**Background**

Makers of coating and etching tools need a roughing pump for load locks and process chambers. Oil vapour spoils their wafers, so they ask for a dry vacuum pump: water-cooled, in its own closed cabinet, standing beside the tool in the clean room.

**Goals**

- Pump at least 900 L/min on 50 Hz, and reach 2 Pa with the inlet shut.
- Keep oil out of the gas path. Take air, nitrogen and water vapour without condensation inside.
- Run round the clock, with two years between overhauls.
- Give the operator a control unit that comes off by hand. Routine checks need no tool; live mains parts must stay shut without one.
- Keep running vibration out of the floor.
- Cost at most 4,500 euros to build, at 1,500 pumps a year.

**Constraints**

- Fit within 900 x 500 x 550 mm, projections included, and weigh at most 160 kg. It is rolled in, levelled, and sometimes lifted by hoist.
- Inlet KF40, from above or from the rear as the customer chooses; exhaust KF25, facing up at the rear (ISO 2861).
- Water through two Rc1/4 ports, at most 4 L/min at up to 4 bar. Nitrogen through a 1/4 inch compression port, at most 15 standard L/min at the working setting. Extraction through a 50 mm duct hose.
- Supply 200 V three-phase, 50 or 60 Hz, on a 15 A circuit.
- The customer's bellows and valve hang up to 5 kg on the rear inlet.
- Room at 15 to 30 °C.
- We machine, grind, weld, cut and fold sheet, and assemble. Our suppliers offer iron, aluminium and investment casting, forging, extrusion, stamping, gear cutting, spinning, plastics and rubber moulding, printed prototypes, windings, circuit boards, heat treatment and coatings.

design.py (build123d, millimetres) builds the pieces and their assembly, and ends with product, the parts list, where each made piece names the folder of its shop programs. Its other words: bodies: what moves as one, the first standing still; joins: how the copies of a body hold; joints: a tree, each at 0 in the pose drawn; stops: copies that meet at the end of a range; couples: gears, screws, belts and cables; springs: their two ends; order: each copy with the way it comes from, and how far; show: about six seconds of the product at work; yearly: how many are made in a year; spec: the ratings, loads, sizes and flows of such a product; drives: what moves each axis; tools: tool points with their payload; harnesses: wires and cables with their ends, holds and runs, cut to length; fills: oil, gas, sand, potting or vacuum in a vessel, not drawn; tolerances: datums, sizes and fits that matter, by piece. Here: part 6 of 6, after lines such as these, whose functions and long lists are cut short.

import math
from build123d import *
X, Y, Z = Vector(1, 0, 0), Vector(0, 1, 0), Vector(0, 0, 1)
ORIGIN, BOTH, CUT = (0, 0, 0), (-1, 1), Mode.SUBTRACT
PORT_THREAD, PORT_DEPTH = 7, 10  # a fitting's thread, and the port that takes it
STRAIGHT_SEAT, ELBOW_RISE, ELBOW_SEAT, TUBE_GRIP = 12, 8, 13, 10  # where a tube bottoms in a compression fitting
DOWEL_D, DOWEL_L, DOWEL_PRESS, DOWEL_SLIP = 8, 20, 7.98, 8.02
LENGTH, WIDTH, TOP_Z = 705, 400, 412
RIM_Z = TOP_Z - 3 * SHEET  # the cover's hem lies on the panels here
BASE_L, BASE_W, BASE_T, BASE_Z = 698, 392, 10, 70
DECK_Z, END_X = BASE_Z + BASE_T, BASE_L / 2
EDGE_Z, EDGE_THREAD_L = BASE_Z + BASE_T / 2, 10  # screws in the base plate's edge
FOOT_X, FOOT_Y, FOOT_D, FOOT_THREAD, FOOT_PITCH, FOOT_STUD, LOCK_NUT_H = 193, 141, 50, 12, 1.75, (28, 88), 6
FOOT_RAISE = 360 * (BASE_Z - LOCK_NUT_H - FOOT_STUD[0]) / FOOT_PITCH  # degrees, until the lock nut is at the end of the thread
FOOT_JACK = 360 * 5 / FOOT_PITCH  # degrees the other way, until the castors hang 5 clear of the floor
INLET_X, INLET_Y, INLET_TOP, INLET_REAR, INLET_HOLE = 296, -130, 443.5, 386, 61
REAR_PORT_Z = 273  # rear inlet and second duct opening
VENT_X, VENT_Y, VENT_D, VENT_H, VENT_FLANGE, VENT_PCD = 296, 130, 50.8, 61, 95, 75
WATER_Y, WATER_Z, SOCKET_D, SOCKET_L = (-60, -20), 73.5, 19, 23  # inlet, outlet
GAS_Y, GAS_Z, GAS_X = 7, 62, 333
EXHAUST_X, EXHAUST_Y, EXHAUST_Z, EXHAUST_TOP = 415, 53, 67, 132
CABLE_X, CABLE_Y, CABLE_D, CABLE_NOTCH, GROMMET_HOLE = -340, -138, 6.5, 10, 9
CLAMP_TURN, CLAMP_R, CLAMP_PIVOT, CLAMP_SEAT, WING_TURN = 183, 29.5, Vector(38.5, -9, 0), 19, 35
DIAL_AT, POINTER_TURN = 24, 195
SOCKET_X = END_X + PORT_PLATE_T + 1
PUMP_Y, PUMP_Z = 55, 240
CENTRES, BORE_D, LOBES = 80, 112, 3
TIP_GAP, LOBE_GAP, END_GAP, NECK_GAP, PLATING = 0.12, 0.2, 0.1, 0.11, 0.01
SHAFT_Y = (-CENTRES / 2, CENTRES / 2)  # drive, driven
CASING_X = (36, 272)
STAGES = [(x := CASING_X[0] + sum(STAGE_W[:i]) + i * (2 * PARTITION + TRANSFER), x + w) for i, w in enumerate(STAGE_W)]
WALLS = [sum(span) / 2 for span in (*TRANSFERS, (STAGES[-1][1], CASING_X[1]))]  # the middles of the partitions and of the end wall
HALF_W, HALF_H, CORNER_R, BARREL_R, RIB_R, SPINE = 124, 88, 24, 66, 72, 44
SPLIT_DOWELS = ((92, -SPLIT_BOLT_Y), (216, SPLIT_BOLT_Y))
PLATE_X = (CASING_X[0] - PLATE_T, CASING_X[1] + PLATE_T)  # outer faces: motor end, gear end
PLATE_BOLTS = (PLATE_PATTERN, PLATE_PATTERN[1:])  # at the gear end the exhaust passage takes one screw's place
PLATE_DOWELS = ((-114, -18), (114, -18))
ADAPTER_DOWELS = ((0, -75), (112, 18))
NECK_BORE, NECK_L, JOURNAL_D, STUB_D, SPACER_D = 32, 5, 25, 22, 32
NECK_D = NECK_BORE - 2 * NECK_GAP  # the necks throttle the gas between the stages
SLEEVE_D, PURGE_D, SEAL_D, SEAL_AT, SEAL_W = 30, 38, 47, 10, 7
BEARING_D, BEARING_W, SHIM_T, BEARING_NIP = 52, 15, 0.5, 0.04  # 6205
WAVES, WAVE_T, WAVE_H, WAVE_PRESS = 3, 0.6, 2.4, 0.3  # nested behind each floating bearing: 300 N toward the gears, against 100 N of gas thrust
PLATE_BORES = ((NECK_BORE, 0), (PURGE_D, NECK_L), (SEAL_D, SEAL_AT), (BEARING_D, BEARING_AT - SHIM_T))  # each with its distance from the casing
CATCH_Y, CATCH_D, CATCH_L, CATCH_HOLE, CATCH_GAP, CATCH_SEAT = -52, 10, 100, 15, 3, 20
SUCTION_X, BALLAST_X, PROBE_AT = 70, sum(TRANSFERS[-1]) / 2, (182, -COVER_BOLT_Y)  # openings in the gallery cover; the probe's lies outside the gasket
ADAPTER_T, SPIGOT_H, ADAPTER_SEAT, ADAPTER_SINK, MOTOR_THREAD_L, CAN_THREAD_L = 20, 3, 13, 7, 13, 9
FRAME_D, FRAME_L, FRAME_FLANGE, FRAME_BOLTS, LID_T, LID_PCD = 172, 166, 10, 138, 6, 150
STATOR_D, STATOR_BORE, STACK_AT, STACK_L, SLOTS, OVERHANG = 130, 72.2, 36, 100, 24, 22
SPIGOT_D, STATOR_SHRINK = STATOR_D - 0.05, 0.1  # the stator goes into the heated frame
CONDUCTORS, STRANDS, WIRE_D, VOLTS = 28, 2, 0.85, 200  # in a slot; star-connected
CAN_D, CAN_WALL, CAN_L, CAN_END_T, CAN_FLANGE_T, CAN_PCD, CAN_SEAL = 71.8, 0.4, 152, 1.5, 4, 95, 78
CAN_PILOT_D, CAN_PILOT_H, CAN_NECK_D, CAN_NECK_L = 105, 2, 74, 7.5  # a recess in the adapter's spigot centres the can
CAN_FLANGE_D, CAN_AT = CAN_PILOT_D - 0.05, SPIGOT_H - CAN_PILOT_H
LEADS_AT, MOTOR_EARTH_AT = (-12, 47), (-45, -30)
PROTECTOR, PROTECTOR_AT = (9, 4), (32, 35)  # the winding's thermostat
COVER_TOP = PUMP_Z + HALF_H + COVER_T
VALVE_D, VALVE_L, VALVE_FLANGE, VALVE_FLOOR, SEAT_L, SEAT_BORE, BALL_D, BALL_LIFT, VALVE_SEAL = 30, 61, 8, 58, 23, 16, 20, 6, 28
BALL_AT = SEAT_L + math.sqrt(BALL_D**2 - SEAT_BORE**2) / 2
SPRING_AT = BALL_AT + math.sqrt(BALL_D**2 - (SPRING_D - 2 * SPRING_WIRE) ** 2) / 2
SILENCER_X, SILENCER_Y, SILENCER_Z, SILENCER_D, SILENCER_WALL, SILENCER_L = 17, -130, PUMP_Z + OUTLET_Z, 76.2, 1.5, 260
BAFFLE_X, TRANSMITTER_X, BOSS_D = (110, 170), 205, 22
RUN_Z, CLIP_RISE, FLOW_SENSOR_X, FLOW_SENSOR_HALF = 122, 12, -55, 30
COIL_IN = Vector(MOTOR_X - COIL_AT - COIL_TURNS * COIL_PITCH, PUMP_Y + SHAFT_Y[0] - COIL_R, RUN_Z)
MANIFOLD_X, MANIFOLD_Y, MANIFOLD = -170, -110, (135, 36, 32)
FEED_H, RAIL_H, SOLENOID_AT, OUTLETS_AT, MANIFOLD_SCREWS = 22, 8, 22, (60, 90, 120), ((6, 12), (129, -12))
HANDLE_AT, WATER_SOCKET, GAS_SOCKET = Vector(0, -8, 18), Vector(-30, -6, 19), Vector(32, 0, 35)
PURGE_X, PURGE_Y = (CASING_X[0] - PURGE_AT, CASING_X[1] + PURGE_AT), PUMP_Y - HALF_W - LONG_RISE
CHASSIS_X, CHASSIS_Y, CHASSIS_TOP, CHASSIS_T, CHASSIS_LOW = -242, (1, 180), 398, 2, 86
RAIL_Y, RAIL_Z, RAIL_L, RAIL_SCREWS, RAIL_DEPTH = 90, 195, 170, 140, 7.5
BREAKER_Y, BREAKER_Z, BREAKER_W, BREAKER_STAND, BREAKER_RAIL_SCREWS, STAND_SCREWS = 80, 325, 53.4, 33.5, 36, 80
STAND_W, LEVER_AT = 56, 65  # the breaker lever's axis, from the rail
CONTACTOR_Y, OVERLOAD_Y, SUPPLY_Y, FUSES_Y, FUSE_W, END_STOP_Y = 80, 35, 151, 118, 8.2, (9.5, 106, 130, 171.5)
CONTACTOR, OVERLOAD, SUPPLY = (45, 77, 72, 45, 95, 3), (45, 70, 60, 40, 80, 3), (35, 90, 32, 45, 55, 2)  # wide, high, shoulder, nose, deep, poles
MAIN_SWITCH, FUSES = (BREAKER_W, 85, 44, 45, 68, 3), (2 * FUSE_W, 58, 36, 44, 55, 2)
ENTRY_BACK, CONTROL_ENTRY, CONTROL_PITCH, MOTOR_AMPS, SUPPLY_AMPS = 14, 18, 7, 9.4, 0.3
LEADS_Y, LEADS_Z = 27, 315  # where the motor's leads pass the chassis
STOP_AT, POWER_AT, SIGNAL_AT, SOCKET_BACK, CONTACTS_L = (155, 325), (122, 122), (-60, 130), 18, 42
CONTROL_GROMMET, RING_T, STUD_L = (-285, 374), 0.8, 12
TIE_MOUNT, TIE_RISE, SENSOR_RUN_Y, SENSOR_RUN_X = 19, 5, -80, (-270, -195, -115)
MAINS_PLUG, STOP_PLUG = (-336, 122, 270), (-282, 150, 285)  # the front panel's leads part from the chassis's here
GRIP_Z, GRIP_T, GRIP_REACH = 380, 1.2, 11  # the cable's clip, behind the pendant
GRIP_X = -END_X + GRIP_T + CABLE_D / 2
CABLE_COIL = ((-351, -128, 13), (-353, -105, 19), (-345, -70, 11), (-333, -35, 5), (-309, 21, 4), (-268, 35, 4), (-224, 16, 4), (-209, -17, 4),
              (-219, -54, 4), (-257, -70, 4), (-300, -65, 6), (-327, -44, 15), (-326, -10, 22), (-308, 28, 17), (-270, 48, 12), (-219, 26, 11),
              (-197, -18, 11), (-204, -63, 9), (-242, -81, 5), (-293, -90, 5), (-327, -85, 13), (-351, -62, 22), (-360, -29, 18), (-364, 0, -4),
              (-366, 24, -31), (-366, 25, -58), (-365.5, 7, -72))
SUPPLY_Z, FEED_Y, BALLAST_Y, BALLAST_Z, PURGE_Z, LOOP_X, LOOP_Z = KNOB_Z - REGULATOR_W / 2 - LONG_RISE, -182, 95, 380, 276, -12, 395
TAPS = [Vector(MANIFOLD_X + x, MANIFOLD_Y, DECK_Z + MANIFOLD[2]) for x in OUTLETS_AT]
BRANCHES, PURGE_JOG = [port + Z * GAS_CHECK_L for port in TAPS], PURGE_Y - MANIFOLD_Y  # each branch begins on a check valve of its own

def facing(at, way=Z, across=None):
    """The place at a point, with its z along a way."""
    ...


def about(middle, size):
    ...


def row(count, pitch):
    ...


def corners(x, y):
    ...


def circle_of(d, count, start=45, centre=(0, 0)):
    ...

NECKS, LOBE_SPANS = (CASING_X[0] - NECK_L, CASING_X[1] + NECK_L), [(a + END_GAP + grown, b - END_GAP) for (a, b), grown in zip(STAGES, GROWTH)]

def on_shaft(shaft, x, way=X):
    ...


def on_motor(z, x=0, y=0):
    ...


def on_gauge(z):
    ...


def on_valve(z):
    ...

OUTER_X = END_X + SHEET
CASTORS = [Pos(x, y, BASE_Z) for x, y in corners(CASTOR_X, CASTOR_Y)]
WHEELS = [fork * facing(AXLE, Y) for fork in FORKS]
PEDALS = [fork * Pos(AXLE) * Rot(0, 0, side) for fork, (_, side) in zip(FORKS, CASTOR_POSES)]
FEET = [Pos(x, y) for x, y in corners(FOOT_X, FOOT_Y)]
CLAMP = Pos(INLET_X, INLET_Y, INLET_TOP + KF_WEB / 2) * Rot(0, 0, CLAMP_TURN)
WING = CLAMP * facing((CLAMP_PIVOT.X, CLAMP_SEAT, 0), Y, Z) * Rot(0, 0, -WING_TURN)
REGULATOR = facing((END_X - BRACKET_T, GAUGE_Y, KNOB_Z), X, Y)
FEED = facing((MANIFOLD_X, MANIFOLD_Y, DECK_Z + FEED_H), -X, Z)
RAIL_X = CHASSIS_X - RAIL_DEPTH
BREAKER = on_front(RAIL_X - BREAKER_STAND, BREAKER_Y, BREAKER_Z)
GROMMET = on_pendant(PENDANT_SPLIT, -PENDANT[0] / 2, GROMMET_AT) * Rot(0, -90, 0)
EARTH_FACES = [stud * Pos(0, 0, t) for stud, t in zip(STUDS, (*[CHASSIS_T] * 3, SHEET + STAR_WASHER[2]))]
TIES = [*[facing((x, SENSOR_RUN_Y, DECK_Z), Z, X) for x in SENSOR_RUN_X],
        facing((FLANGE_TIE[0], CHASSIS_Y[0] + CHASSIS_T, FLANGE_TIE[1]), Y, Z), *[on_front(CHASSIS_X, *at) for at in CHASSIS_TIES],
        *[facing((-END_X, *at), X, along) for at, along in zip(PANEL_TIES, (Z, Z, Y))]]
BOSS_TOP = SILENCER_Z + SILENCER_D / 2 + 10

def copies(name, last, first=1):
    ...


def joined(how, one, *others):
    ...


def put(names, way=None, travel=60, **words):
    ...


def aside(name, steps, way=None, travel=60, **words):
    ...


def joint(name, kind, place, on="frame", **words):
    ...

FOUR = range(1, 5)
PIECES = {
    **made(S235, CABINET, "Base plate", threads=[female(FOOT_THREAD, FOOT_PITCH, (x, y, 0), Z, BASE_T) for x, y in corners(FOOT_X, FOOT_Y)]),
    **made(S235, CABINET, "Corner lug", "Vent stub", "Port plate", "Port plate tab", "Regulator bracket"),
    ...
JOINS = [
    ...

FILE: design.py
    *joined("crimp", "Water link tube-1", "Water flow sensor-1", "Coil union-1"),
    *joined("crimp", "Cooling coil-1", *copies("Coil union", 2)),
    *joined("crimp", "Water cross tube-1", "Coil union-2", "Water connector-1"),
    *joined("crimp", "Water jacket tube-1", "Water connector-2", "Jacket elbow-1"),
    *joined("crimp", "Water return tube-1", "Jacket elbow-2", "Water elbow-2"),
    *joined("crimp", "Gas supply tube-1", "Gas bulkhead-1", "Gas elbow-1"),
    *joined("crimp", "Gas feed tube-1", "Gauge tee-1", "Gas elbow-2"),
    *joined("crimp", "Motor purge tube-1", "Gas connector-1", "Gas elbow-3"),
    *joined("crimp", "Gear purge tube-1", "Gas connector-2", "Gas elbow-4"),
    *joined("crimp", "Ballast tube-1", "Ballast valve body-1", "Gas connector-3"),
]


def bearing_steps(end):
    way, pair, bearing = X * BOTH[end], (2 * end + 2, 2 * end + 1), ("Greased bearing", "Bearing")[end]
    return [
        put([*copies("Plate dowel", *pair), f"End O-ring-{end + 1}"], way, 230),
        put(("Motor end plate-1", "Gear end plate-1")[end], way, 230),
        put(copies("Plate screw", 8 * end + len(PLATE_BOLTS[end]), 8 * end + 1), way),
        put(copies("Seal sleeve", *pair), way, 230),
        put(copies("Lip seal", *pair), way, 230),
        put(copies("Rotor shim", *pair), way, 230),
        *([put(copies("Bearing shim", 2), way)] if end else []),
        *[put([f"{bearing} inner ring-{i}", f"{bearing} outer ring-{i}"], way, 230) for i in (2, 1)],
    ]


def stay_steps(stays, *numbers, up=Z, back=Y):
    return [put(copies("Gas clip", *numbers), -back, 25), put(stays, up), put(copies("Tube stay screw", *numbers), up, 150),
            put(copies("Gas clip screw", *numbers), -back, 15), put(copies("Gas clip nut", *numbers), back)]


# Casing halves, bearing plates and adapter are a numbered set: bolted up on two mandrels through necks and bearing seats, then reamed together for their dowels
PUMP_STEPS = [
    put("Lower casing-1"),
    put([*copies("Casing dowel", 2), *copies("Split cord", 2)], Z),
    *aside("rotors", [put("Drive rotor-1"), put("Driven rotor-1", Y)], Z, 100),
    put("Upper casing-1", Z, 100),
    put(copies("Casing screw", 10), Z, 110),
    *bearing_steps(1),
    *bearing_steps(0),
    put("Bearing retainer-1", X),
    put(copies("Retainer screw", 4), X),
    put(copies("Gear key", 2), path=[Z * 4, X * 40]),
    put("Drive gear-1", X),
    put("Timing hub-1", X),
    put("Driven gear-1", X),
    put("Oil slinger-1", X),
    put(copies("Shaft cap", 4, 3), X),
    put([*copies("Shaft lock washer", 4, 3), *copies("Timing lock washer", 4)], X),
    put(copies("Shaft bolt", 4, 3), X),
    put(copies("Timing screw", 4), X),  # tightened with feeler strips between the lobes, through the suction port
    put("End O-ring-4", X),
    put("Gear cover-1", X),
    put(copies("Gear cover screw", 10), X),
    put("Sight glass-1", Y),
    put("Oil plug-1", -Z),
    put("Oil plug-2", Z),
    put("Shaft cap-2", -X, 190),
    put("Shaft lock washer-2", -X, 190),
    put("Shaft bolt-2", -X, 190),
    *[put(copies("Wave washer", 2 * i + 2, 2 * i + 1), -X, 190) for i in range(WAVES)],
    put([*copies("Adapter dowel", 2), "End O-ring-3", "Motor spacer-1"], -X, 190),
    put("Motor adapter-1", -X, 190),
    put(copies("Adapter screw", 10), -X, 190),
    put("Motor key-1", Z, 100),
    *aside("motor rotor", [put("Motor rotor core-1"), put("Motor rotor cage-1", X, 130)], -X, 130),  # the cage is cast in place
    put("Shaft cap-1", -X),
    put("Shaft lock washer-1", -X),
    put("Shaft bolt-1", -X),
    put("Can O-ring-1", -X, 190),
    *aside("can", [put("Can tube-1"), put("Can flange-1", X), put("Can end-1", -X)], -X, 190),
    put(copies("Can screw", 6), -X, 190),
    *aside("stator", [
        put("Cooling coil-1"),
        put("Motor frame-1", Z, 200),  # cast in place
        *aside("wound core", [put("Stator core-1"), put("Stator winding-1", in_place="wound"), put("Winding thermostat-1", -X)], X, 190),
        put("Stator potting-1", in_place="poured"),
        put("Motor lid-1", -X),
        put([*copies("Motor lid screw", 4), "Motor gland-1", "Thermostat gland-1", "Earth lock washer-5"], -X),
        put("Earth screw-1", -X),
    ], -X, 190),  # it slides on over two long guide studs in the adapter's upper threads
    *[put(copies(name, 4)[i::2], path=[X * -21, Z * (60 * side)]) for name in ("Motor lock washer", "Motor bolt") for i, side in enumerate(BOTH)],
    put("Cooler gasket-1", -Z),
    put("Interstage cooler-1", -Z),
    put([*copies("Cooler screw", 10), "Tail pipe stay-1"], -Z),
    put(copies("Stay lock washer", 3, 2), -Z),
    put(copies("Stay bolt", 3, 2), -Z),
    put("Gallery gasket-1", Z),
    put("Gallery cover-1", Z),
    put([*copies("Gallery screw", 6), "Temperature probe-1", "Gas connector-3", "Jacket plug-1", *copies("Lifting post", 2)], Z),
    put([*copies("Gas elbow", 4, 3), *copies("Jacket elbow", 2)], -Y),
    put(copies("Coil union", 2), -Z),
    put("Water connector-1", Y, 100),
    put("Water connector-2", X, 100),
    put("Water cross tube-1", Y, 100),
    put("Water jacket tube-1", X, 100),
    put("Water return tube-1", X, 100),
    *aside("water feed", [put("Water feed tube-1"), put("Tube clip-1", -X), put("Water flow sensor-1", -X), put("Water link tube-1", -X)], path=[X * 12, Y * -60]),
    put("Clip screw-1", -Y),
    *aside("tail", [put("Tail pipe-1"), put("Tail flange-1", -Y), put("Exhaust elbow-2", X), put("Exhaust flange-1", Z)], -Z, 100),
    *[put(name, path=[Y * -40, Z * -60]) for name in ("Tail pipe strap-1", "Strap bolt-1")],
    *[put(name, path=[Y * 10, Z * -60]) for name in ("Strap lock washer-1", "Strap nut-1")],
    *aside("exhaust", [
        put("Silencer shell-1"),
        put("Silencer baffle-1", -X, 130),
        put("Silencer baffle-2", X, 130),
        put("Valve body-1", Y),
        put("Transmitter boss-1", Z),
        put("Silencer spout-1", -Z),
        put("Exhaust elbow-1", -Z),
        put("Silencer flange-1", Y),
        put("Silencer cap-1", X),
        *[put(f"Silencer {part}", -X) for part in ("cap-2", "stud-1", "nut-1", "washer-1")],
        put("Valve spring-1", Y, 80),
        put("Valve ball-1", Y),
        *aside("seat", [put("Valve seat-1"), put("Seat O-ring-1", -Y)], Y),
        put(["Valve O-ring-1", "Tail O-ring-1"], Y),
        put("Pressure transmitter-1", Z),
    ], -Y, 300),
    *[put(copies(name, 2), path=[Y * -16.5, X * -60]) for name in ("Valve lock washer", "Valve bolt")],
    put("Silencer arm-1", path=[X * -20, Y * -200]),
    *[put(copies(name, 2), path=[X * -18, Y * 20, Z * -60]) for name in ("Silencer lock washer", "Silencer bolt")],
    *[put(name, -X) for name in ("Silencer washer-2", "Silencer nut-2")],  # both nuts are run up to the arm and tightened against each other
    *[put(copies(name, 2), -Y) for name in ("Tail lock washer", "Tail bolt")],
    *[put([f"Mount top-{i}", f"Mount rubber-{i}", f"Mount base-{i}"], -Z) for i in FOUR],
]

ORDER = [
    put("Base plate-1"),
    put(copies("Corner lug", 4), Z),
    *[put([f"Castor {part}-{i}" for part in ("plate", "fork", "wheel", "pedal")], -Z) for i in FOUR],
    *[put(copies(name, 16)[i::4], path=[Z * -12.5, Vector(outward), Z * -70]) for name in ("Castor lock washer", "Castor bolt") for i, outward in enumerate(corners(45, 45))],
    *[step for i in FOUR for step in aside(f"levelling foot {i}", [put([f"Foot stud-{i}", f"Foot pad-{i}"]), put(f"Foot lock nut-{i}", Z)], -Z)],
    *aside("ports", [
        put("Port plate-1"),
        put([*copies("Water socket", 2), "Port plate tab-1"], -X),
        put([*copies("Water elbow", 2), "Gas bulkhead-1"], -X),
        put("Bulkhead nut-1", X),
        put([*copies("Water plug", 2), "Gas cap-1"], X),
    ], X),
    put("Port plate screw-1", X),
    put("Port plate screw-2", -Z),
    *aside("manifold", [
        put("Purge manifold-1"),
        put([*copies("Restrictor", 2), "Seal bleed-1"], Z),
        put(copies("Branch check valve", 3), Z),
        put(["Ballast valve body-1", "Ballast valve handle-1"], Z),
        put(["Solenoid valve-1", *copies("Gas connector", 2)], Z),
        put("Manifold plug-1", X),
        put("Gas flow sensor-1", -X),
        put("Gas check valve-1", -X),
        put("Gas elbow-2", -X),
    ], Z),
    put(copies("Manifold screw", 2), Z, 100),
    *aside("regulator", [
        put("Regulator bracket-1"),
        *aside("reducer", [put(["Regulator body-1", "Regulator knob-1"]), put("Gas elbow-1", -Z), put("Gauge tee-1", Z)], -X),
        put("Regulator nut-1", X),
        put([f"Gauge {part}-1" for part in ("case", "dial", "pointer", "window")], X),
        put("Gas supply tube-1", Y),
        put("Gas feed tube-1", -Y),
    ], Z, 350),
    put(copies("Bracket screw", 2), Z, 350),
    *stay_steps(copies("Feed tube stay", 2), 2),
    put(copies("Tie mount", 3), Z, 30),
    *aside("pump", PUMP_STEPS, Z, 200),
    *[put(copies(name, 4), -Z, 22) for name in ("Mount lock washer", "Mount bolt")],
    *[put(f"Catch lock nut-{i}", path=[Z * -25, Y * 20, X * (60 * side)]) for i, side in enumerate(BOTH, 1)],  # run onto the bolts once these are through the base
    put(copies("Catch bolt", 2), -Z, CATCH_L + 5),
    put("Motor purge tube-1", Z, 300),
    put("Gear purge tube-1", path=[Z * (TUBE_GRIP + 1), Y * -30, Z * 300]),
    *stay_steps("Purge tube stay-1", 4, 4, up=-Y, back=Z),
    put("Inlet O-ring-1", Z),
    *aside("inlet", [
        put("Inlet riser-1"),
        put("Rear inlet stub-1", X),
        put("Inlet branch-1", -X),
        put("Inlet flange-1", Z),
        put("Inlet flange-2", X),
        put(["Riser cap-1", "Inlet elbow-1"], -Z),
        put("Inlet foot flange-1", -Z),
        put("Inlet stay-1", Y),
    ], Z, 200),
    put(copies("Inlet screw", 4), Z, 100),
    *[put(name, Z) for name in ("Stay lock washer-1", "Stay bolt-1")],
    put("Ballast tube-1", Z, 300),
    *stay_steps("Ballast tube stay-1", 3, 3),
    *aside("electrics", [
        put("Chassis-1"),
        put(copies("Chassis nut", 4), X),
        put(copies("Chassis nut", 6, 5), -Y),
        put("Chassis nut-7", -X),
        put([*copies("Board standoff", 4), "Board rest-1", "Cable grommet-3"], -Y),
        put(["Cable grommet-2", *copies("Earth stud", 2)], X),
        put("Tie mount-4", Y),
        *aside("stand", [put("Breaker stand-1"), put(copies("Stand nut", 2), X)], -X, 120),
        put(["Mounting rail-1", "Earth stud-3", *copies("Tie mount", 6, 5)], -X, 120),
        put("Earth lock washer-3", X),
        put("Earth nut-3", X),
        put("Breaker rail-1", -X, 120),
        put([*copies("Rail screw", 4), *copies("Stand screw", 2)], -X, 120),
        put(["Breaker-1", "Breaker lever-1"], -X, 120),
        *[put(name, -X, 120) for name in ("Contactor-1", "Overload relay-1", "Power supply-1", *copies("Fuse terminal", 2), *copies("End stop", 4))],
        *aside("controller", [put("Control board-1"), put(["Dip switch-1", "Address switch-1", "Mode switch-1"], -Y)], -Y),
        put(copies("Board screw", 4), -Y),
    ], Z, 350),
    *[put(copies(name, 3), Z, 350) for name in ("Chassis lock washer", "Chassis screw")],
    *[put(name, path=[Z * 20, X * -60]) for name in ("Chassis lock washer-4", "Chassis screw-4")],
    *aside("rear", [put("Rear panel-1"), put(copies("Guard nut", 6, 5), Y), put(copies("Guard nut", 8, 7), -Y), put(copies("Clinch nut", 9, 6), -X), put("Vent blank-1", X), put(copies("Vent screw", 8, 5), X)], path=[X * (INLET_REAR - END_X + 1), Z * 400]),
    put(copies("Panel screw", 2), X),
    *aside("front", [
        put("Front panel-1"),
        put(copies("Guard nut", 2), Y),
        put(copies("Guard nut", 4, 3), -Y),
        put(["Power inlet-1", "Signal socket-1", "Clip stud-1", "Earth stud-4"], -X),
        put(["Cable clip-1", "Earth star washer-1", *copies("Tie mount", 9, 7)], X),
        put("Earth lock washer-4", X),
        put(["Stop button body-1", "Stop button head-1"], -X),
        put(["Power inlet nut-1", "Signal socket nut-1", "Stop button contacts-1", "Clip nut-1", "Earth nut-4"], X),
    ], -X),
    put(copies("Panel screw", 4, 3), -X),
    *[put(copies(name, 2), path=[X * -30, Y * 80]) for name in ("Earth lock washer", "Earth nut")],
    *aside("guard", [put("Switchgear cover-1"), put(copies("Switchgear cover nut", 2), X)], path=[X * 23, Y * 5, Z * 340]),
    put(copies("Panel screw", 6, 5), -X),
    put(copies("Switchgear cover screw", 2), Y),
    put("Switchgear cover screw-3", X),
    *[step for i, way in ((1, -Y), (2, Y)) for step in (
        *aside(f"skirt {i}", [put(f"Skirt-{i}"), put(copies("Panel peg", 2 * i, 2 * i - 1), -Z)], way),
        put(copies("Skirt screw", 4 * i, 4 * i - 3), way),
        put(("Ballast guard-1", "Sight guard-1")[i - 1], way),
        put(copies("Guard screw", 4 * i, 4 * i - 3), way),
        put(f"Side panel-{i}", path=[Z * 8, way * 60]))],
    *aside("top", [
        put("Top cover-1"),
        put(copies("Clinch nut", 5), -Z),
        *aside("vent", [put("Vent flange-1"), put("Vent stub-1", Z)], Z),
        put(copies("Vent screw", 4), Z, 80),
    ], Z),
    put([*copies("Push latch", 8), *copies("Eye bolt", 2)], Z, 90),  # the eye bolts are tightened with a bar, so that the top can't be taken off by hand
    put(["Centring ring-1", "Centring seal-1"], Z),
    put("Inlet blank-1", Z),
    put(["Clamp body-1", "Clamp bolt-1", "Wing nut-1"], Z),
    *aside("pendant", [
        put("Pendant back-1"),
        put([*copies("Hanger insert", 2), *copies("Pendant bumper", 2)], X),
        *aside("keyboard", [put("Pendant board-1"), put(copies("Display spacer", 4), -X), put(["Display-1", "Buzzer-1", *copies("Lamp", 6), *copies("Key switch", 5)], -X)], -X),
        put("Cable grommet-1", -X),
        put("Pendant front-1", -X),
        put(copies("Pendant screw", 4), X),
        put("Display window-1", -X),
        put("Pendant overlay-1", -X),
        put("Pendant hanger-1", X),
        put(copies("Hanger screw", 2), X),
    ], -X),
    put("Thumb screw-1", Z),
]


def ferrules(on, middle, out, count, pitch):
    """A row of screw terminals along y."""
    return {"on": on, "by": "ferrule", "at": middle, "out": out, "fitted_in_place": True,
            "pins": {str(pin): Vector(middle) + Y * y for pin, y in enumerate(row(count, pitch), 1)}}


def poles_of(on, device, y, side, z=RAIL_Z, x=RAIL_X, count=None):
    """The main terminals of a device on a rail, above (1) or below (-1)."""
    wide, high, shoulder, _, _, poles = device
    return ferrules(on, (x - shoulder + ENTRY_BACK, y, z + side * high / 2), Z * side, count or poles, wide / poles)


def controls_of(on, device, y, count):
    return ferrules(on, (RAIL_X - CONTROL_ENTRY, y, RAIL_Z + device[1] / 2), Z, count, CONTROL_PITCH)


def solder_cups(on, at, d, count, pins):
    cups = [(SOCKET_BACK - OUTER_X, y, z) for y, z in circle_of(d / 2, count, centre=at)]
    return {"on": on, "by": "solder", "at": sum((Vector(cups[pin - 1]) for pin in pins), Vector()) / len(pins), "out": X, "pins": {str(pin): cups[pin - 1] for pin in pins}}


def earth_ring(on, face, out):
    return {"on": on, "by": "ring M5", "at": face.position, "out": out, "row": face.z_axis.direction}


def earth_stud(number, out):
    return earth_ring(f"Earth stud-{number}", EARTH_FACES[number - 1], out)


def tie_mount(number, bundle):
    place = TIES[number - 1] * Pos(0, 0, TIE_RISE + bundle / 2)
    return {"tie": f"Tie mount-{number}", "at": place.position, "along": place.x_axis.direction}


def socket(ref):
    return {"board": "Control board-1", "ref": ref}


def inline(kind, at, out, **words):
    """One half of a plug pair that hangs in the wires."""
    return {"by": kind, "at": at, "out": out, "row": Y, **words}


def link(name, after, one, other, length, wires):
    """One run between two ends; each wire is its net, its pin at either end, its kind and its amps."""
    return {"name": name, "after": after, "ends": {"a": one, "b": other}, "runs": [["a", length, "b"]],
            "wires": [[net, f"a.{a}", f"b.{b}", *rest] for net, a, b, *rest in wires]}


# The pendant's lead is ten wires in a grey sleeve
PENDANT_WIRES = (("+5V", "red"), ("GND", "black"), ("A", "white"), ("B", "green"), ("START", "yellow"), ("STOP", "orange"),
                 ("RESET", "violet"), ("BUZZER", "brown"), ("PRESENT", "blue"), ("GND", "grey"))
CABLE = Spline((GRIP_X, CABLE_Y, GRIP_Z), (GRIP_X, CABLE_Y, GRIP_Z + 8), (CABLE_X - 2, CABLE_Y, RIM_Z),
               *[(x, y, TOP_Z + h) for x, y, h in CABLE_COIL], GROMMET.position + Y * 4, GROMMET.position)

PHASES, EARTH_WIRE = ((1, "red"), (2, "white"), (3, "black")), "2.5 mm2 green-yellow 600 V"
# Chassis and front panel are each wired on the bench; once the panel is on, only plugs and two earth rings are left
ON_BENCH, CHASSIS_IN, PANEL_ON_BENCH, FRONT_ON = "Board screw-1", "Chassis screw-1", "Power inlet nut-1", "Panel screw-3"
STOP_WIRES = (("COOL", "blue"), ("CLEAR", "blue"), ("COOL", "orange"), ("ARMED", "yellow"))
BREAKER_ENDS = {side: poles_of("Breaker-1", MAIN_SWITCH, BREAKER_Y, side, BREAKER_Z, RAIL_X - BREAKER_STAND) for side in BOTH}
FUSE_ENDS = {side: {f"fuse {i}": poles_of(f"Fuse terminal-{i}", FUSES, y, side, count=1) for i, y in enumerate(about(FUSES_Y, FUSE_W), 1)} for side in BOTH}
TUBE_TIE = 5  # from a tube's axis to that of the bundle tied on it

# Supplies
#   200 V three-phase, 9.7 A: power inlet, 15 A earth-leakage breaker; from there
#     the motor, 2.2 kW, 9.4 A: contactor, overload relay, which also trips on a phase order that would run the pump backward
#     the rail supply (class II), 24 V 1.5 A, behind two 2 A fuses; it feeds the control board, which has a 1.1 A fuse
#   24 V from the control board, whose capacitors bridge a mains dip of 1 s: contactor coil 0.2 A, through the winding's thermostat,
#     the stop button, the overload contact and a self-holding relay that only a new start sets;
#     solenoid valve 0.17 A; water flow, nitrogen flow, exhaust pressure and motor current, 4 to 20 mA each
#   5 V from the control board: the pendant, 0.2 A; the Pt100 probe
#   Protective earth: inlet to chassis, from there to motor and front panel, whose stud is masked from the paint; the base is bolted to the chassis on bare threads
#     Top, side and rear panels and the guards have no lead: earthed metal or a sleeve stands between them and every mains wire
HARNESSES = [{
    "name": "Inlet",
    "after": PANEL_ON_BENCH,
    "ends": {"inlet": solder_cups("Power inlet-1", POWER_AT, 30, 4, (1, 2, 3)), "plug": inline("Mega-Fit 2x2", MAINS_PLUG, -Z, mates="Mains.plug", after=FRONT_ON)},
    "holds": {"low": tie_mount(7, 8)},
    "runs": [["inlet", 110, "low", 43, "plug"]],
    "wires": [[f"L{pin}", f"inlet.{pin}", f"plug.{pin}", f"2.5 mm2 {colour} 600 V", MOTOR_AMPS + SUPPLY_AMPS] for pin, colour in PHASES],
}, {
    "name": "Mains",
    "after": ON_BENCH,
    "ends": {"plug": inline("Mega-Fit 2x2", MAINS_PLUG, Z, mates="Inlet.plug", after=FRONT_ON), "breaker": BREAKER_ENDS[1]},
    "holds": {"high": {**tie_mount(8, 8), "after": FRONT_ON}},
    "runs": [["plug", 53, "high", 95, "breaker"]],
    "wires": [[f"L{pin}", f"plug.{pin}", f"breaker.{pin}", f"2.5 mm2 {colour} 600 V", MOTOR_AMPS + SUPPLY_AMPS] for pin, colour in PHASES],
},
    link("Stop", PANEL_ON_BENCH, inline("Micro-Fit 2x2", STOP_PLUG, Z, mates="Control.stop", after=FRONT_ON),
         ferrules("Stop button contacts-1", (CONTACTS_L - END_X, *STOP_AT), X, 4, CONTROL_PITCH), 45,
         [(net, pin, pin, f"AWG22 {colour} PTFE 600 V", 0.2) for pin, (net, colour) in enumerate(STOP_WIRES, 1)]),
{
    "name": "Feeder",
    "after": ON_BENCH,
    "ends": {"breaker": BREAKER_ENDS[-1], "contactor": poles_of("Contactor-1", CONTACTOR, CONTACTOR_Y, 1), **FUSE_ENDS[1]},
    "runs": [["breaker", 41, "contactor"], ["contactor", 72, "fuse 1"], ["contactor", 80, "fuse 2"]],
    "wires": [*[[f"R{pin}", f"breaker.{pin}", f"contactor.{pin}", f"2.5 mm2 {colour} 600 V", MOTOR_AMPS + SUPPLY_AMPS] for pin, colour in PHASES],
              *[[f"R{pin}", f"contactor.{pin}", f"fuse {pin - 1}.1", f"2.5 mm2 {colour} 600 V", SUPPLY_AMPS] for pin, colour in PHASES[1:]]],  # its clamps take two wires
}, {
    "name": "Supply",
    "after": ON_BENCH,
    "ends": {"supply": poles_of("Power supply-1", SUPPLY, SUPPLY_Y, -1), **FUSE_ENDS[-1]},
    "runs": [["supply", 74, "fuse 1"], ["supply", 63, "fuse 2"]],
    "wires": [[f"F{pin}", f"fuse {pin - 1}.1", f"supply.{4 - pin}", f"0.75 mm2 {colour} 600 V", SUPPLY_AMPS] for pin, colour in PHASES[1:]],
},
    link("Starter", ON_BENCH, poles_of("Contactor-1", CONTACTOR, CONTACTOR_Y, -1), poles_of("Overload relay-1", OVERLOAD, OVERLOAD_Y, -1), 90,
         [(f"T{pin}", pin, pin, f"2.5 mm2 {colour} 600 V", MOTOR_AMPS) for pin, colour in PHASES]),
    link("Inlet earth", PANEL_ON_BENCH, solder_cups("Power inlet-1", POWER_AT, 30, 4, (4,)), {**earth_stud(1, -Y), "after": FRONT_ON}, 115, [("PE", 4, 1, EARTH_WIRE)]),
    link("Panel earth", PANEL_ON_BENCH, {**earth_stud(2, Z), "after": FRONT_ON}, earth_stud(4, -Z), 135, [("PE", 1, 1, EARTH_WIRE)]),
    link("Motor earth", CHASSIS_IN, earth_stud(3, Z), {**earth_ring("Earth screw-1", on_motor(FRAME_L + LID_T, *MOTOR_EARTH_AT), -Z), "after": "Earth screw-1"}, 100,
         [("PE", 1, 1, EARTH_WIRE)]),
    link("Remote", PANEL_ON_BENCH, {**socket("J3"), "after": FRONT_ON}, solder_cups("Signal socket-1", SIGNAL_AT, 20, 8, range(1, 9)), 110,
         [(net, pin, pin, f"AWG24 {colour}", 0.05) for pin, (net, colour) in enumerate((
             ("IN1", "brown"), ("IN2", "red"), ("IN3", "orange"), ("IN_COM", "yellow"), ("OUT1", "green"), ("OUT2", "blue"), ("OUT3", "violet"), ("OUT_COM", "grey")), 1)]),
{
    "name": "Motor",
    "after": CHASSIS_IN,
    "ends": {
        "winding": {"on": "Stator winding-1", "by": "lead", "at": on_motor(STACK_AT + STACK_L + OVERHANG, *LEADS_AT).position, "out": -X, "row": Y, "pitch": 2.2},
        "overload": poles_of("Overload relay-1", OVERLOAD, OVERLOAD_Y, 1),
    },
    "holds": {
        "gland": {"by": "Motor gland-1", "at": on_motor(FRAME_L + LID_T + 18, *LEADS_AT).position, "along": X},
        "grommet": {"by": "Cable grommet-2", "at": (CHASSIS_X + CHASSIS_T / 2, LEADS_Y, LEADS_Z), "along": X},
    },
    "runs": [["winding", 33, "gland"], {"via": ["gland", 56, "grommet", 115, "overload"], "cover": "sleeve"}],
    "wires": [[net, f"winding.{pin}", f"overload.{pin}", f"1.5 mm2 {colour} PTFE 600 V", MOTOR_AMPS] for net, (pin, colour) in zip("UVW", PHASES)],
}, {
    "name": "Thermostat",
    "after": CHASSIS_IN,
    "ends": {
        "thermostat": {"on": "Winding thermostat-1", "by": "lead", "at": on_motor(STACK_AT + STACK_L + OVERHANG, *PROTECTOR_AT).position, "out": -X, "row": Y, "pitch": 1.2},
        "controller": {**socket("J6"), "fitted_in_place": True},
    },
    "holds": {"gland": {"by": "Thermostat gland-1", "at": on_motor(FRAME_L + LID_T + 16, *PROTECTOR_AT).position, "along": X}},
    "runs": [{"via": ["thermostat", 30, "gland", 80, "controller"], "cover": "sleeve"}],
    "wires": [[net, f"thermostat.{pin}", f"controller.{pin}", "AWG24 blue PTFE 600 V", 0.2] for pin, net in ((1, "+24V"), (2, "COOL"))],
}, {
    "name": "Control",
    "after": ON_BENCH,
    "ends": {
        "power": {**socket("J1"), "fitted_in_place": True}, "switchgear": socket("J2"), "supply": poles_of("Power supply-1", SUPPLY, SUPPLY_Y, 1),
        "coil": controls_of("Contactor-1", CONTACTOR, CONTACTOR_Y, 2), "overload": controls_of("Overload relay-1", OVERLOAD, OVERLOAD_Y, 4),
        "stop": inline("Micro-Fit 2x2", STOP_PLUG, -Z, mates="Stop.a", after=FRONT_ON),
    },
    "holds": {
        "grommet": {"by": "Cable grommet-3", "at": (CONTROL_GROMMET[0], CHASSIS_Y[0] + CHASSIS_T / 2, CONTROL_GROMMET[1]), "along": Y},
        "flange": tie_mount(4, 6), "left": tie_mount(5, 6), "right": tie_mount(6, 5),
    },
    "runs": [["power", 70, "grommet", 75, "flange", 75, "left", 77, "right", 70, "stop"], ["switchgear", 70, "grommet"],
             ["flange", 85, "overload"], ["left", 65, "coil"], ["right", 57, "supply"]],
    "wires": [[net, one, other, f"AWG22 {colour} PTFE 600 V", amps] for net, one, other, colour, amps in (  # insulated for the mains beside them
        ("VIN", "power.1", "supply.1", "red", 1), ("GND", "power.2", "supply.2", "black", 1),
        ("COOL", "switchgear.1", "stop.1", "blue", 0.2), ("CLEAR", "stop.2", "overload.1", "blue", 0.2), ("READY", "overload.2", "coil.1", "blue", 0.2),
        ("COIL", "switchgear.2", "coil.2", "violet", 0.2), ("COOL", "switchgear.3", "stop.3", "orange", 0.03), ("ARMED", "switchgear.4", "stop.4", "yellow", 0.03),
        ("+24V", "switchgear.5", "overload.3", "orange", 0.02), ("CURRENT", "switchgear.6", "overload.4", "grey", 0.02))],
}, {
    "name": "Sensors",
    "after": CHASSIS_IN,
    "ends": {
        "controller": {**socket("J5"), "fitted_in_place": True},
        "nitrogen": {"on": "Gas flow sensor-1", "by": "M8 3", "at": (FEED * Pos(GAS_SOCKET)).position, "out": Z, "exit": -X},
        "water": {"on": "Water flow sensor-1", "by": "M8 3", "at": WATER_SOCKET + (FLOW_SENSOR_X, COIL_IN.Y, RUN_Z), "out": -X},
        "solenoid": {"on": "Solenoid valve-1", "by": "lead", "at": (MANIFOLD_X + SOLENOID_AT - 14, MANIFOLD_Y, TAPS[0].Z + 30), "out": -X, "row": Z, "pitch": 2},
        "pressure": {"on": "Pressure transmitter-1", "by": "M12 4", "at": (TRANSMITTER_X, SILENCER_Y, BOSS_TOP + 52), "out": Z, "exit": -X},
        "probe": {"on": "Temperature probe-1", "by": "lead", "at": (PROBE_AT[0], PUMP_Y + PROBE_AT[1], COVER_TOP + 22), "out": Z, "row": X, "pitch": 1.2},
    },
    "holds": {
        **{f"base {i}": tie_mount(i, 5) for i in (1, 2, 3)},
        "riser": {"tie": "Gear purge tube-1", "at": (TAPS[2].X, MANIFOLD_Y + TUBE_TIE, 190), "along": Z},
        **{f"tube {i}": {"tie": "Gear purge tube-1", "at": Vector(x, MANIFOLD_Y, PURGE_Z) + side * TUBE_TIE, "along": X} for i, x, side in ((1, 55, Y), (2, 120, Z))},
    },
    "runs": [{"via": via, "cover": "braid"} for via in (
        ["controller", 150, "base 1", 77, "base 2", 82, "base 3", 145, "riser", 155, "tube 1", 67, "tube 2", 85, "pressure"],
        ["base 1", 105, "nitrogen"], ["base 2", 85, "solenoid"], ["base 2", 105, "water"], ["tube 2", 225, (170, -70, 345), "probe"])],
    "wires": [[net, f"controller.{pin}", to, f"AWG24 {colour} PTFE", 0.2 if "solenoid" in to else 0.05] for pin, (net, to, colour) in enumerate((
        ("WATER", "water.2", "black"), ("+24V", "water.1", "brown"), ("NITROGEN", "nitrogen.2", "grey"), ("+24V", "nitrogen.1", "brown"),
        ("PRESSURE", "pressure.3", "yellow"), ("+24V", "pressure.1", "brown"), ("GND", "water.3", "blue"), ("GND", "nitrogen.3", "blue"),
        ("PT100", "probe.1", "red"), ("GND", "probe.2", "white"), ("PURGE", "solenoid.2", "black"), ("+24V", "solenoid.1", "red")), 1)],
}, {
    "name": "Pendant",
    "ends": {"controller": {**socket("J4"), "after": FRONT_ON}, "pendant": {"board": "Pendant board-1", "ref": "J1", "after": "Cable grommet-1", "fitted_in_place": True}},
    "holds": {
        "panel": {**tie_mount(9, CABLE_D), "after": FRONT_ON},
        "clip": {"by": "Cable clip-1", "at": CABLE @ 0, "along": Z, "after": FRONT_ON},
        "grommet": {"by": "Cable grommet-1", "at": CABLE @ 1, "along": Y},
    },
    "runs": [{"via": ["controller", 70, "panel", 85, "clip"], "cover": "grey sleeve"},
             {"via": ["clip", round(CABLE.length), *[CABLE @ (i / 160) for i in range(2, 159)], "grommet"], "cover": "grey sleeve", "dressed": True},
             ["grommet", 33, "pendant"]],
    "wires": [[net, f"controller.{pin}", f"pendant.{pin}", f"AWG22 {colour}", 0.2] for pin, (net, colour) in enumerate(PENDANT_WIRES, 1)],
}]

ON_SHAFT_ENDS = ("Seal sleeve", "Rotor shim", "Shaft cap", "Shaft lock washer", "Shaft bolt")
VACUUM = ["Inlet flange-1", "Inlet flange-2", "Inlet riser-1", "Rear inlet stub-1", "Inlet branch-1", "Inlet elbow-1", "Gallery cover-1", "Upper casing-1",
          "Lower casing-1", "Interstage cooler-1", "Motor end plate-1", "Gear end plate-1", "Can tube-1"]


def dowel_holes(mouths):
    return [{"at": at, "size": "H7", "position": 0.04} for at in mouths]


def plate_limits(end):
    inner, outer = CASING_X[end], PLATE_X[end]
    seats = [{"at": (outer - BOTH[end] * BEARING_W / 2, y, 0), "size": "H6", "position": 0.04, "ra": 0.8} for y in SHAFT_Y]
    floors = [{"at": (inner + BOTH[end] * PLATE_BORES[-1][1], y, (BEARING_D + SEAL_D) / 4), "place": 0.03} for y in SHAFT_Y if end]
    dowels = [*[(inner + BOTH[end] * DOWEL_L / 4, y, z) for y, z in PLATE_DOWELS], *[(outer + DOWEL_L / 4, y, z) for y, z in ADAPTER_DOWELS if not end]]
    return {"datums": [(inner, 0, 0), seats[0]["at"]], "features": [*seats, *dowel_holes(dowels), *floors, {"at": (outer, 0, 0), "place": 0.03}]}


def adapter_limits():
    """The can's pilot and the frame's spigot are cut in one set-up."""
    spigot, pilot = ((CAN_PILOT_H / 2 - ADAPTER_T - SPIGOT_H, SHAFT_Y[0], d / 2) for d in (SPIGOT_D, CAN_PILOT_D))
    return {"datums": [ORIGIN, spigot],
            "features": [{"at": spigot, "size": "js7"}, {"at": pilot, "size": "JS7", "position": 0.04}, *dowel_holes((-DOWEL_L / 4, y, z) for y, z in ADAPTER_DOWELS)]}


def rotor_limits():
    """Flanks and necks are ground between centres with the journals, and measured from the shoulder of the fixed bearing; the tips stay as milled."""
    flanks = [{"at": (CENTRES / 2, 0, z), "place": 0.015} for span in LOBE_SPANS for z in span]
    necks = [{"at": (NECK_D / 2, 0, z), "size": "h6", "position": 0.02} for z in WALLS]
    tips = [{"at": Vector(BORE_D / 2 - TIP_GAP, 0, sum(span) / 2).rotate(Axis.Z, 360 * lobe / LOBES), "size": [-0.04, 0], "position": 0.05}
            for span in LOBE_SPANS for lobe in range(LOBES)]
    return {"datums": [(JOURNAL_D / 2 + 1.5, 0, NECKS[1]), (JOURNAL_D / 2, 0, PLATE_X[1] - BEARING_W / 2)], "features": [*flanks, *necks, *tips]}


def casing_limits(side):
    ends = [(x - s * DOWEL_L / 4, y, z) for x, s in zip(CASING_X, BOTH) for y, z in PLATE_DOWELS if z * side > 0]
    flanks = [{"at": (x, CENTRES, side * NECK_BORE / 2), "place": 0.03} for stage in STAGES for x in stage if x > CASING_X[0]]
    necks = [{"at": (x, y, side * NECK_BORE / 2), "size": "H7", "position": 0.05} for x in WALLS for y in SHAFT_Y]
    chambers = [{"at": (sum(stage) / 2, y, side * BORE_D / 2), "size": "H7", "position": 0.05} for stage in STAGES for y in SHAFT_Y]
    return {"datums": [(sum(CASING_X) / 2, HALF_W - 2, 0), (CASING_X[1], 0, side * BARREL_R)],
            "features": [*dowel_holes([*[(x, y, side * DOWEL_L / 4) for x, y in SPLIT_DOWELS], *ends]), *flanks, *necks, *chambers,
                         {"at": (CASING_X[0], 0, side * BARREL_R), "place": 0.03}]}


product = {
    "name": "Dry vacuum pump",
    "yearly": 1500,
    "pieces": PIECES,
    "bodies": {
        "frame": ["Base plate-1"],
        "drive rotor": ["Drive rotor-1", "Drive gear-1", "Gear key-1", "Motor key-1", "Motor spacer-1", "Motor rotor core-1", "Motor rotor cage-1",
                        "Bearing inner ring-1", "Greased bearing inner ring-1", *[f"{name}-{i}" for name in ON_SHAFT_ENDS for i in (1, 3)]],
        "driven rotor": ["Driven rotor-1", "Timing hub-1", "Driven gear-1", "Gear key-2", "Oil slinger-1", *copies("Timing lock washer", 4), *copies("Timing screw", 4),
                         "Bearing inner ring-2", "Greased bearing inner ring-2", *[f"{name}-{i}" for name in ON_SHAFT_ENDS for i in (2, 4)]],
        "check valve": ["Valve ball-1"],
        "regulator knob": ["Regulator knob-1"],
        "gauge pointer": ["Gauge pointer-1"],
        "ballast valve": ["Ballast valve handle-1"],
        "breaker": ["Breaker lever-1"],
        "stop button": ["Stop button head-1"],
        "clamp bolt": ["Clamp bolt-1"],
        "wing nut": ["Wing nut-1"],
        **{f"swivel {i}": [f"Castor fork-{i}"] for i in FOUR},
        **{f"wheel {i}": [f"Castor wheel-{i}"] for i in FOUR},
        **{f"brake {i}": [f"Castor pedal-{i}"] for i in FOUR},
        **{f"foot {i}": [f"Foot stud-{i}", f"Foot pad-{i}"] for i in FOUR},
        **{f"lock nut {i}": [f"Foot lock nut-{i}"] for i in FOUR},
    },
    "joins": JOINS,
    "joints": [
        joint("drive rotor", "hinge", on_shaft(0, PLATE_X[1] - BEARING_W / 2)),
        joint("driven rotor", "hinge", on_shaft(1, PLATE_X[1] - BEARING_W / 2)),
        joint("check valve", "slide", on_valve(BALL_AT), range=[0, BALL_LIFT]),
        joint("regulator knob", "hinge", REGULATOR * Pos(0, 0, 18), holds_by=["Regulator knob-1", "Regulator body-1"]),  # it stops after some turns
        joint("gauge pointer", "hinge", on_gauge(DIAL_AT + 2), range=[-45 - POINTER_TURN, 225 - POINTER_TURN], holds_by="load"),
        joint("ballast valve", "hinge", facing(BRANCHES[0] + HANDLE_AT, -Y), range=[-90, 0], holds_by=["Ballast valve handle-1", "Ballast valve body-1"]),
        joint("breaker", "hinge", BREAKER * facing((0, 0, LEVER_AT), X), range=[0, 50], holds_by=["Breaker lever-1", "Breaker-1"]),
        joint("stop button", "slide", facing((-OUTER_X, *STOP_AT), X), range=[0, 4], holds_by=["Stop button head-1", "Stop button body-1"]),
        joint("clamp bolt", "hinge", CLAMP * Pos(CLAMP_PIVOT), range=[-90, 0], after={"wing nut": 1440}, holds_by="hand"),
        joint("wing nut", "screw", WING, "clamp bolt", pitch=0.8, range=[0, 1440]),
        *[joint(f"swivel {i}", "hinge", place * Pos(0, 0, -8)) for i, place in zip(FOUR, CASTORS)],
        *[joint(f"wheel {i}", "hinge", place, f"swivel {i}") for i, place in zip(FOUR, WHEELS)],
        *[joint(f"brake {i}", "hinge", place * facing((0, -16, 0), Y), f"swivel {i}", range=[0, 15], holds_by=[f"Castor pedal-{i}", f"Castor fork-{i}"]) for i, place in zip(FOUR, PEDALS)],
        # Screwed down, the feet lift the machine, and stay fully engaged for 3 mm more than this range
        *[joint(f"foot {i}", "screw", place * Pos(0, 0, EDGE_Z), pitch=FOOT_PITCH, range=[-FOOT_JACK, FOOT_RAISE], after={f"lock nut {i}": -FOOT_RAISE}) for i, place in zip(FOUR, FEET)],
        *[joint(f"lock nut {i}", "screw", place * Pos(0, 0, BASE_Z - LOCK_NUT_H / 2), f"foot {i}", pitch=FOOT_PITCH, range=[-FOOT_RAISE, FOOT_JACK], after={f"foot {i}": -FOOT_JACK})
          for i, place in zip(FOUR, FEET)],
    ],
    "stops": [
        {"joint": "check valve", "at": 0, "between": ["Valve ball-1", "Valve seat-1"]},
        {"joint": "check valve", "at": BALL_LIFT, "between": ["Valve ball-1", "Valve body-1"]},
    ],
    "couples": [{"follows": "driven rotor", "drive": "drive rotor", "ratio": -1, "between": ["Driven gear-1", "Drive gear-1"]}],
    "springs": [{"copy": "Valve spring-1", "from": ["check valve", on_valve(SPRING_AT).position], "to": ["frame", on_valve(VALVE_FLOOR).position]}],
    # squirrel-cage induction motor, direct on the shaft; on 50 Hz, 2,800 rpm at its rated torque and 2,900 at the pump's load
    "drives": [{"joint": "drive rotor", "by": ["Stator core-1", "Motor rotor core-1"], "rated": 7.2, "peak": 18, "speed": 17400, "brake": False}],
    "tools": [{"on": "Inlet flange-2", "at": (INLET_REAR, INLET_Y, REAR_PORT_Z), "payload_kg": 5}],  # the foreline's bellows and valve; the top inlet is blanked
    "fills": [{"in": "Gear cover-1", "of": "perfluoropolyether oil", "litres": 0.1}],
    "harnesses": HARNESSES,
    "tolerances": {"Lower casing": casing_limits(-1), "Upper casing": casing_limits(1), "Motor end plate": plate_limits(0), "Gear end plate": plate_limits(1),
                   "Drive rotor": rotor_limits(), "Driven rotor": rotor_limits(), "Motor adapter": adapter_limits(),
                   "Motor frame": {"features": [{"at": (STATOR_D / 2, 0, STACK_AT + STACK_L / 2), "size": "JS7"}]},
                   "Stator core": {"features": [{"at": (STATOR_BORE / 2, 0, STACK_L / 2), "size": "H7", "position": 0.04}]},
                   "Can tube": {"features": [{"at": (CAN_D / 2, 0, CAN_L / 2), "size": "h8", "position": 0.1}]},
                   "Can flange": {"features": [{"at": (CAN_FLANGE_D / 2, 0, CAN_FLANGE_T / 2), "size": "js6"}]},
                   "together": [*[["Lower casing", other] for other in ("Upper casing", "Motor end plate", "Gear end plate")], ["Motor end plate", "Motor adapter"]]},
    "order": ORDER,
    "show": [
        {"move": {f"brake {i}": 15 for i in FOUR}, "seconds": 0.5},
        {"move": {"regulator knob": -360, "gauge pointer": -40}, "seconds": 1},
        {"move": {"drive rotor": 360, "check valve": BALL_LIFT}, "seconds": 1},
        {"move": {"drive rotor": 2160}, "seconds": 3, "steady": True},
        {"move": {"stop button": 4, "drive rotor": 2520, "check valve": 0}, "seconds": 1},
        {"move": {"ballast valve": -90, "breaker": 50}, "seconds": 0.5},
    ],
    "spec": {
        "grams": 149000,
        "size": [812, None, TOP_Z + VENT_H],  # over pendant and exhaust, and over the duct's stub
        "hot": {"Upper casing-1": 100, "Lower casing-1": 100},
        "loads": [{"joint": "drive rotor", "newton_metres": 18}, {"in": "Cooling coil-1", "bar": 4}, {"in": "Interstage cooler-1", "bar": 4}, {"in": "Water jacket tube-1", "bar": 4},
                  {"in": "Silencer shell-1", "bar": 1}],
        "volts": VOLTS, "watts": 2200, "rpm": 2900, "mbar": 0.01, "range_c": [15, 30], "meets": ["N2", "air", "water vapour"],
        "vacuum": VACUUM,
        "wetted": [*VACUUM, "Drive rotor-1", "Driven rotor-1", "Gallery gasket-1", "Cooler gasket-1",
                   "Valve body-1", "Valve seat-1", "Valve ball-1", "Silencer shell-1", "Silencer flange-1", "Tail flange-1", "Tail pipe-1", "Exhaust flange-1"],
        "flows": [
            {"of": "gas", "bar": 0.2, "in": (INLET_REAR - 10, INLET_Y, REAR_PORT_Z), "out": (EXHAUST_X, EXHAUST_Y, EXHAUST_TOP - 10), "open": {"check valve": BALL_LIFT}, "shut": {"check valve": 0}},
            {"of": "water", "bar": 4, "in": (SOCKET_X - SOCKET_L / 2, WATER_Y[0], WATER_Z), "out": (SOCKET_X - SOCKET_L / 2, WATER_Y[1], WATER_Z), "bore": 5},
            {"of": "nitrogen", "bar": 2, "in": (END_X + 10, GAS_Y, GAS_Z), "out": (PURGE_X[1], PUMP_Y - HALF_W + 2 * PORT_DEPTH, PUMP_Z)},
        ],
        "mates": [["Inlet flange-1", "KF40 flange", (INLET_X, INLET_Y, INLET_TOP), Z], ["Inlet flange-2", "KF40 flange", (INLET_REAR, INLET_Y, REAR_PORT_Z), X],
                  ["Exhaust flange-1", "KF25 flange", (EXHAUST_X, EXHAUST_Y, EXHAUST_TOP), Z]],
    },
}
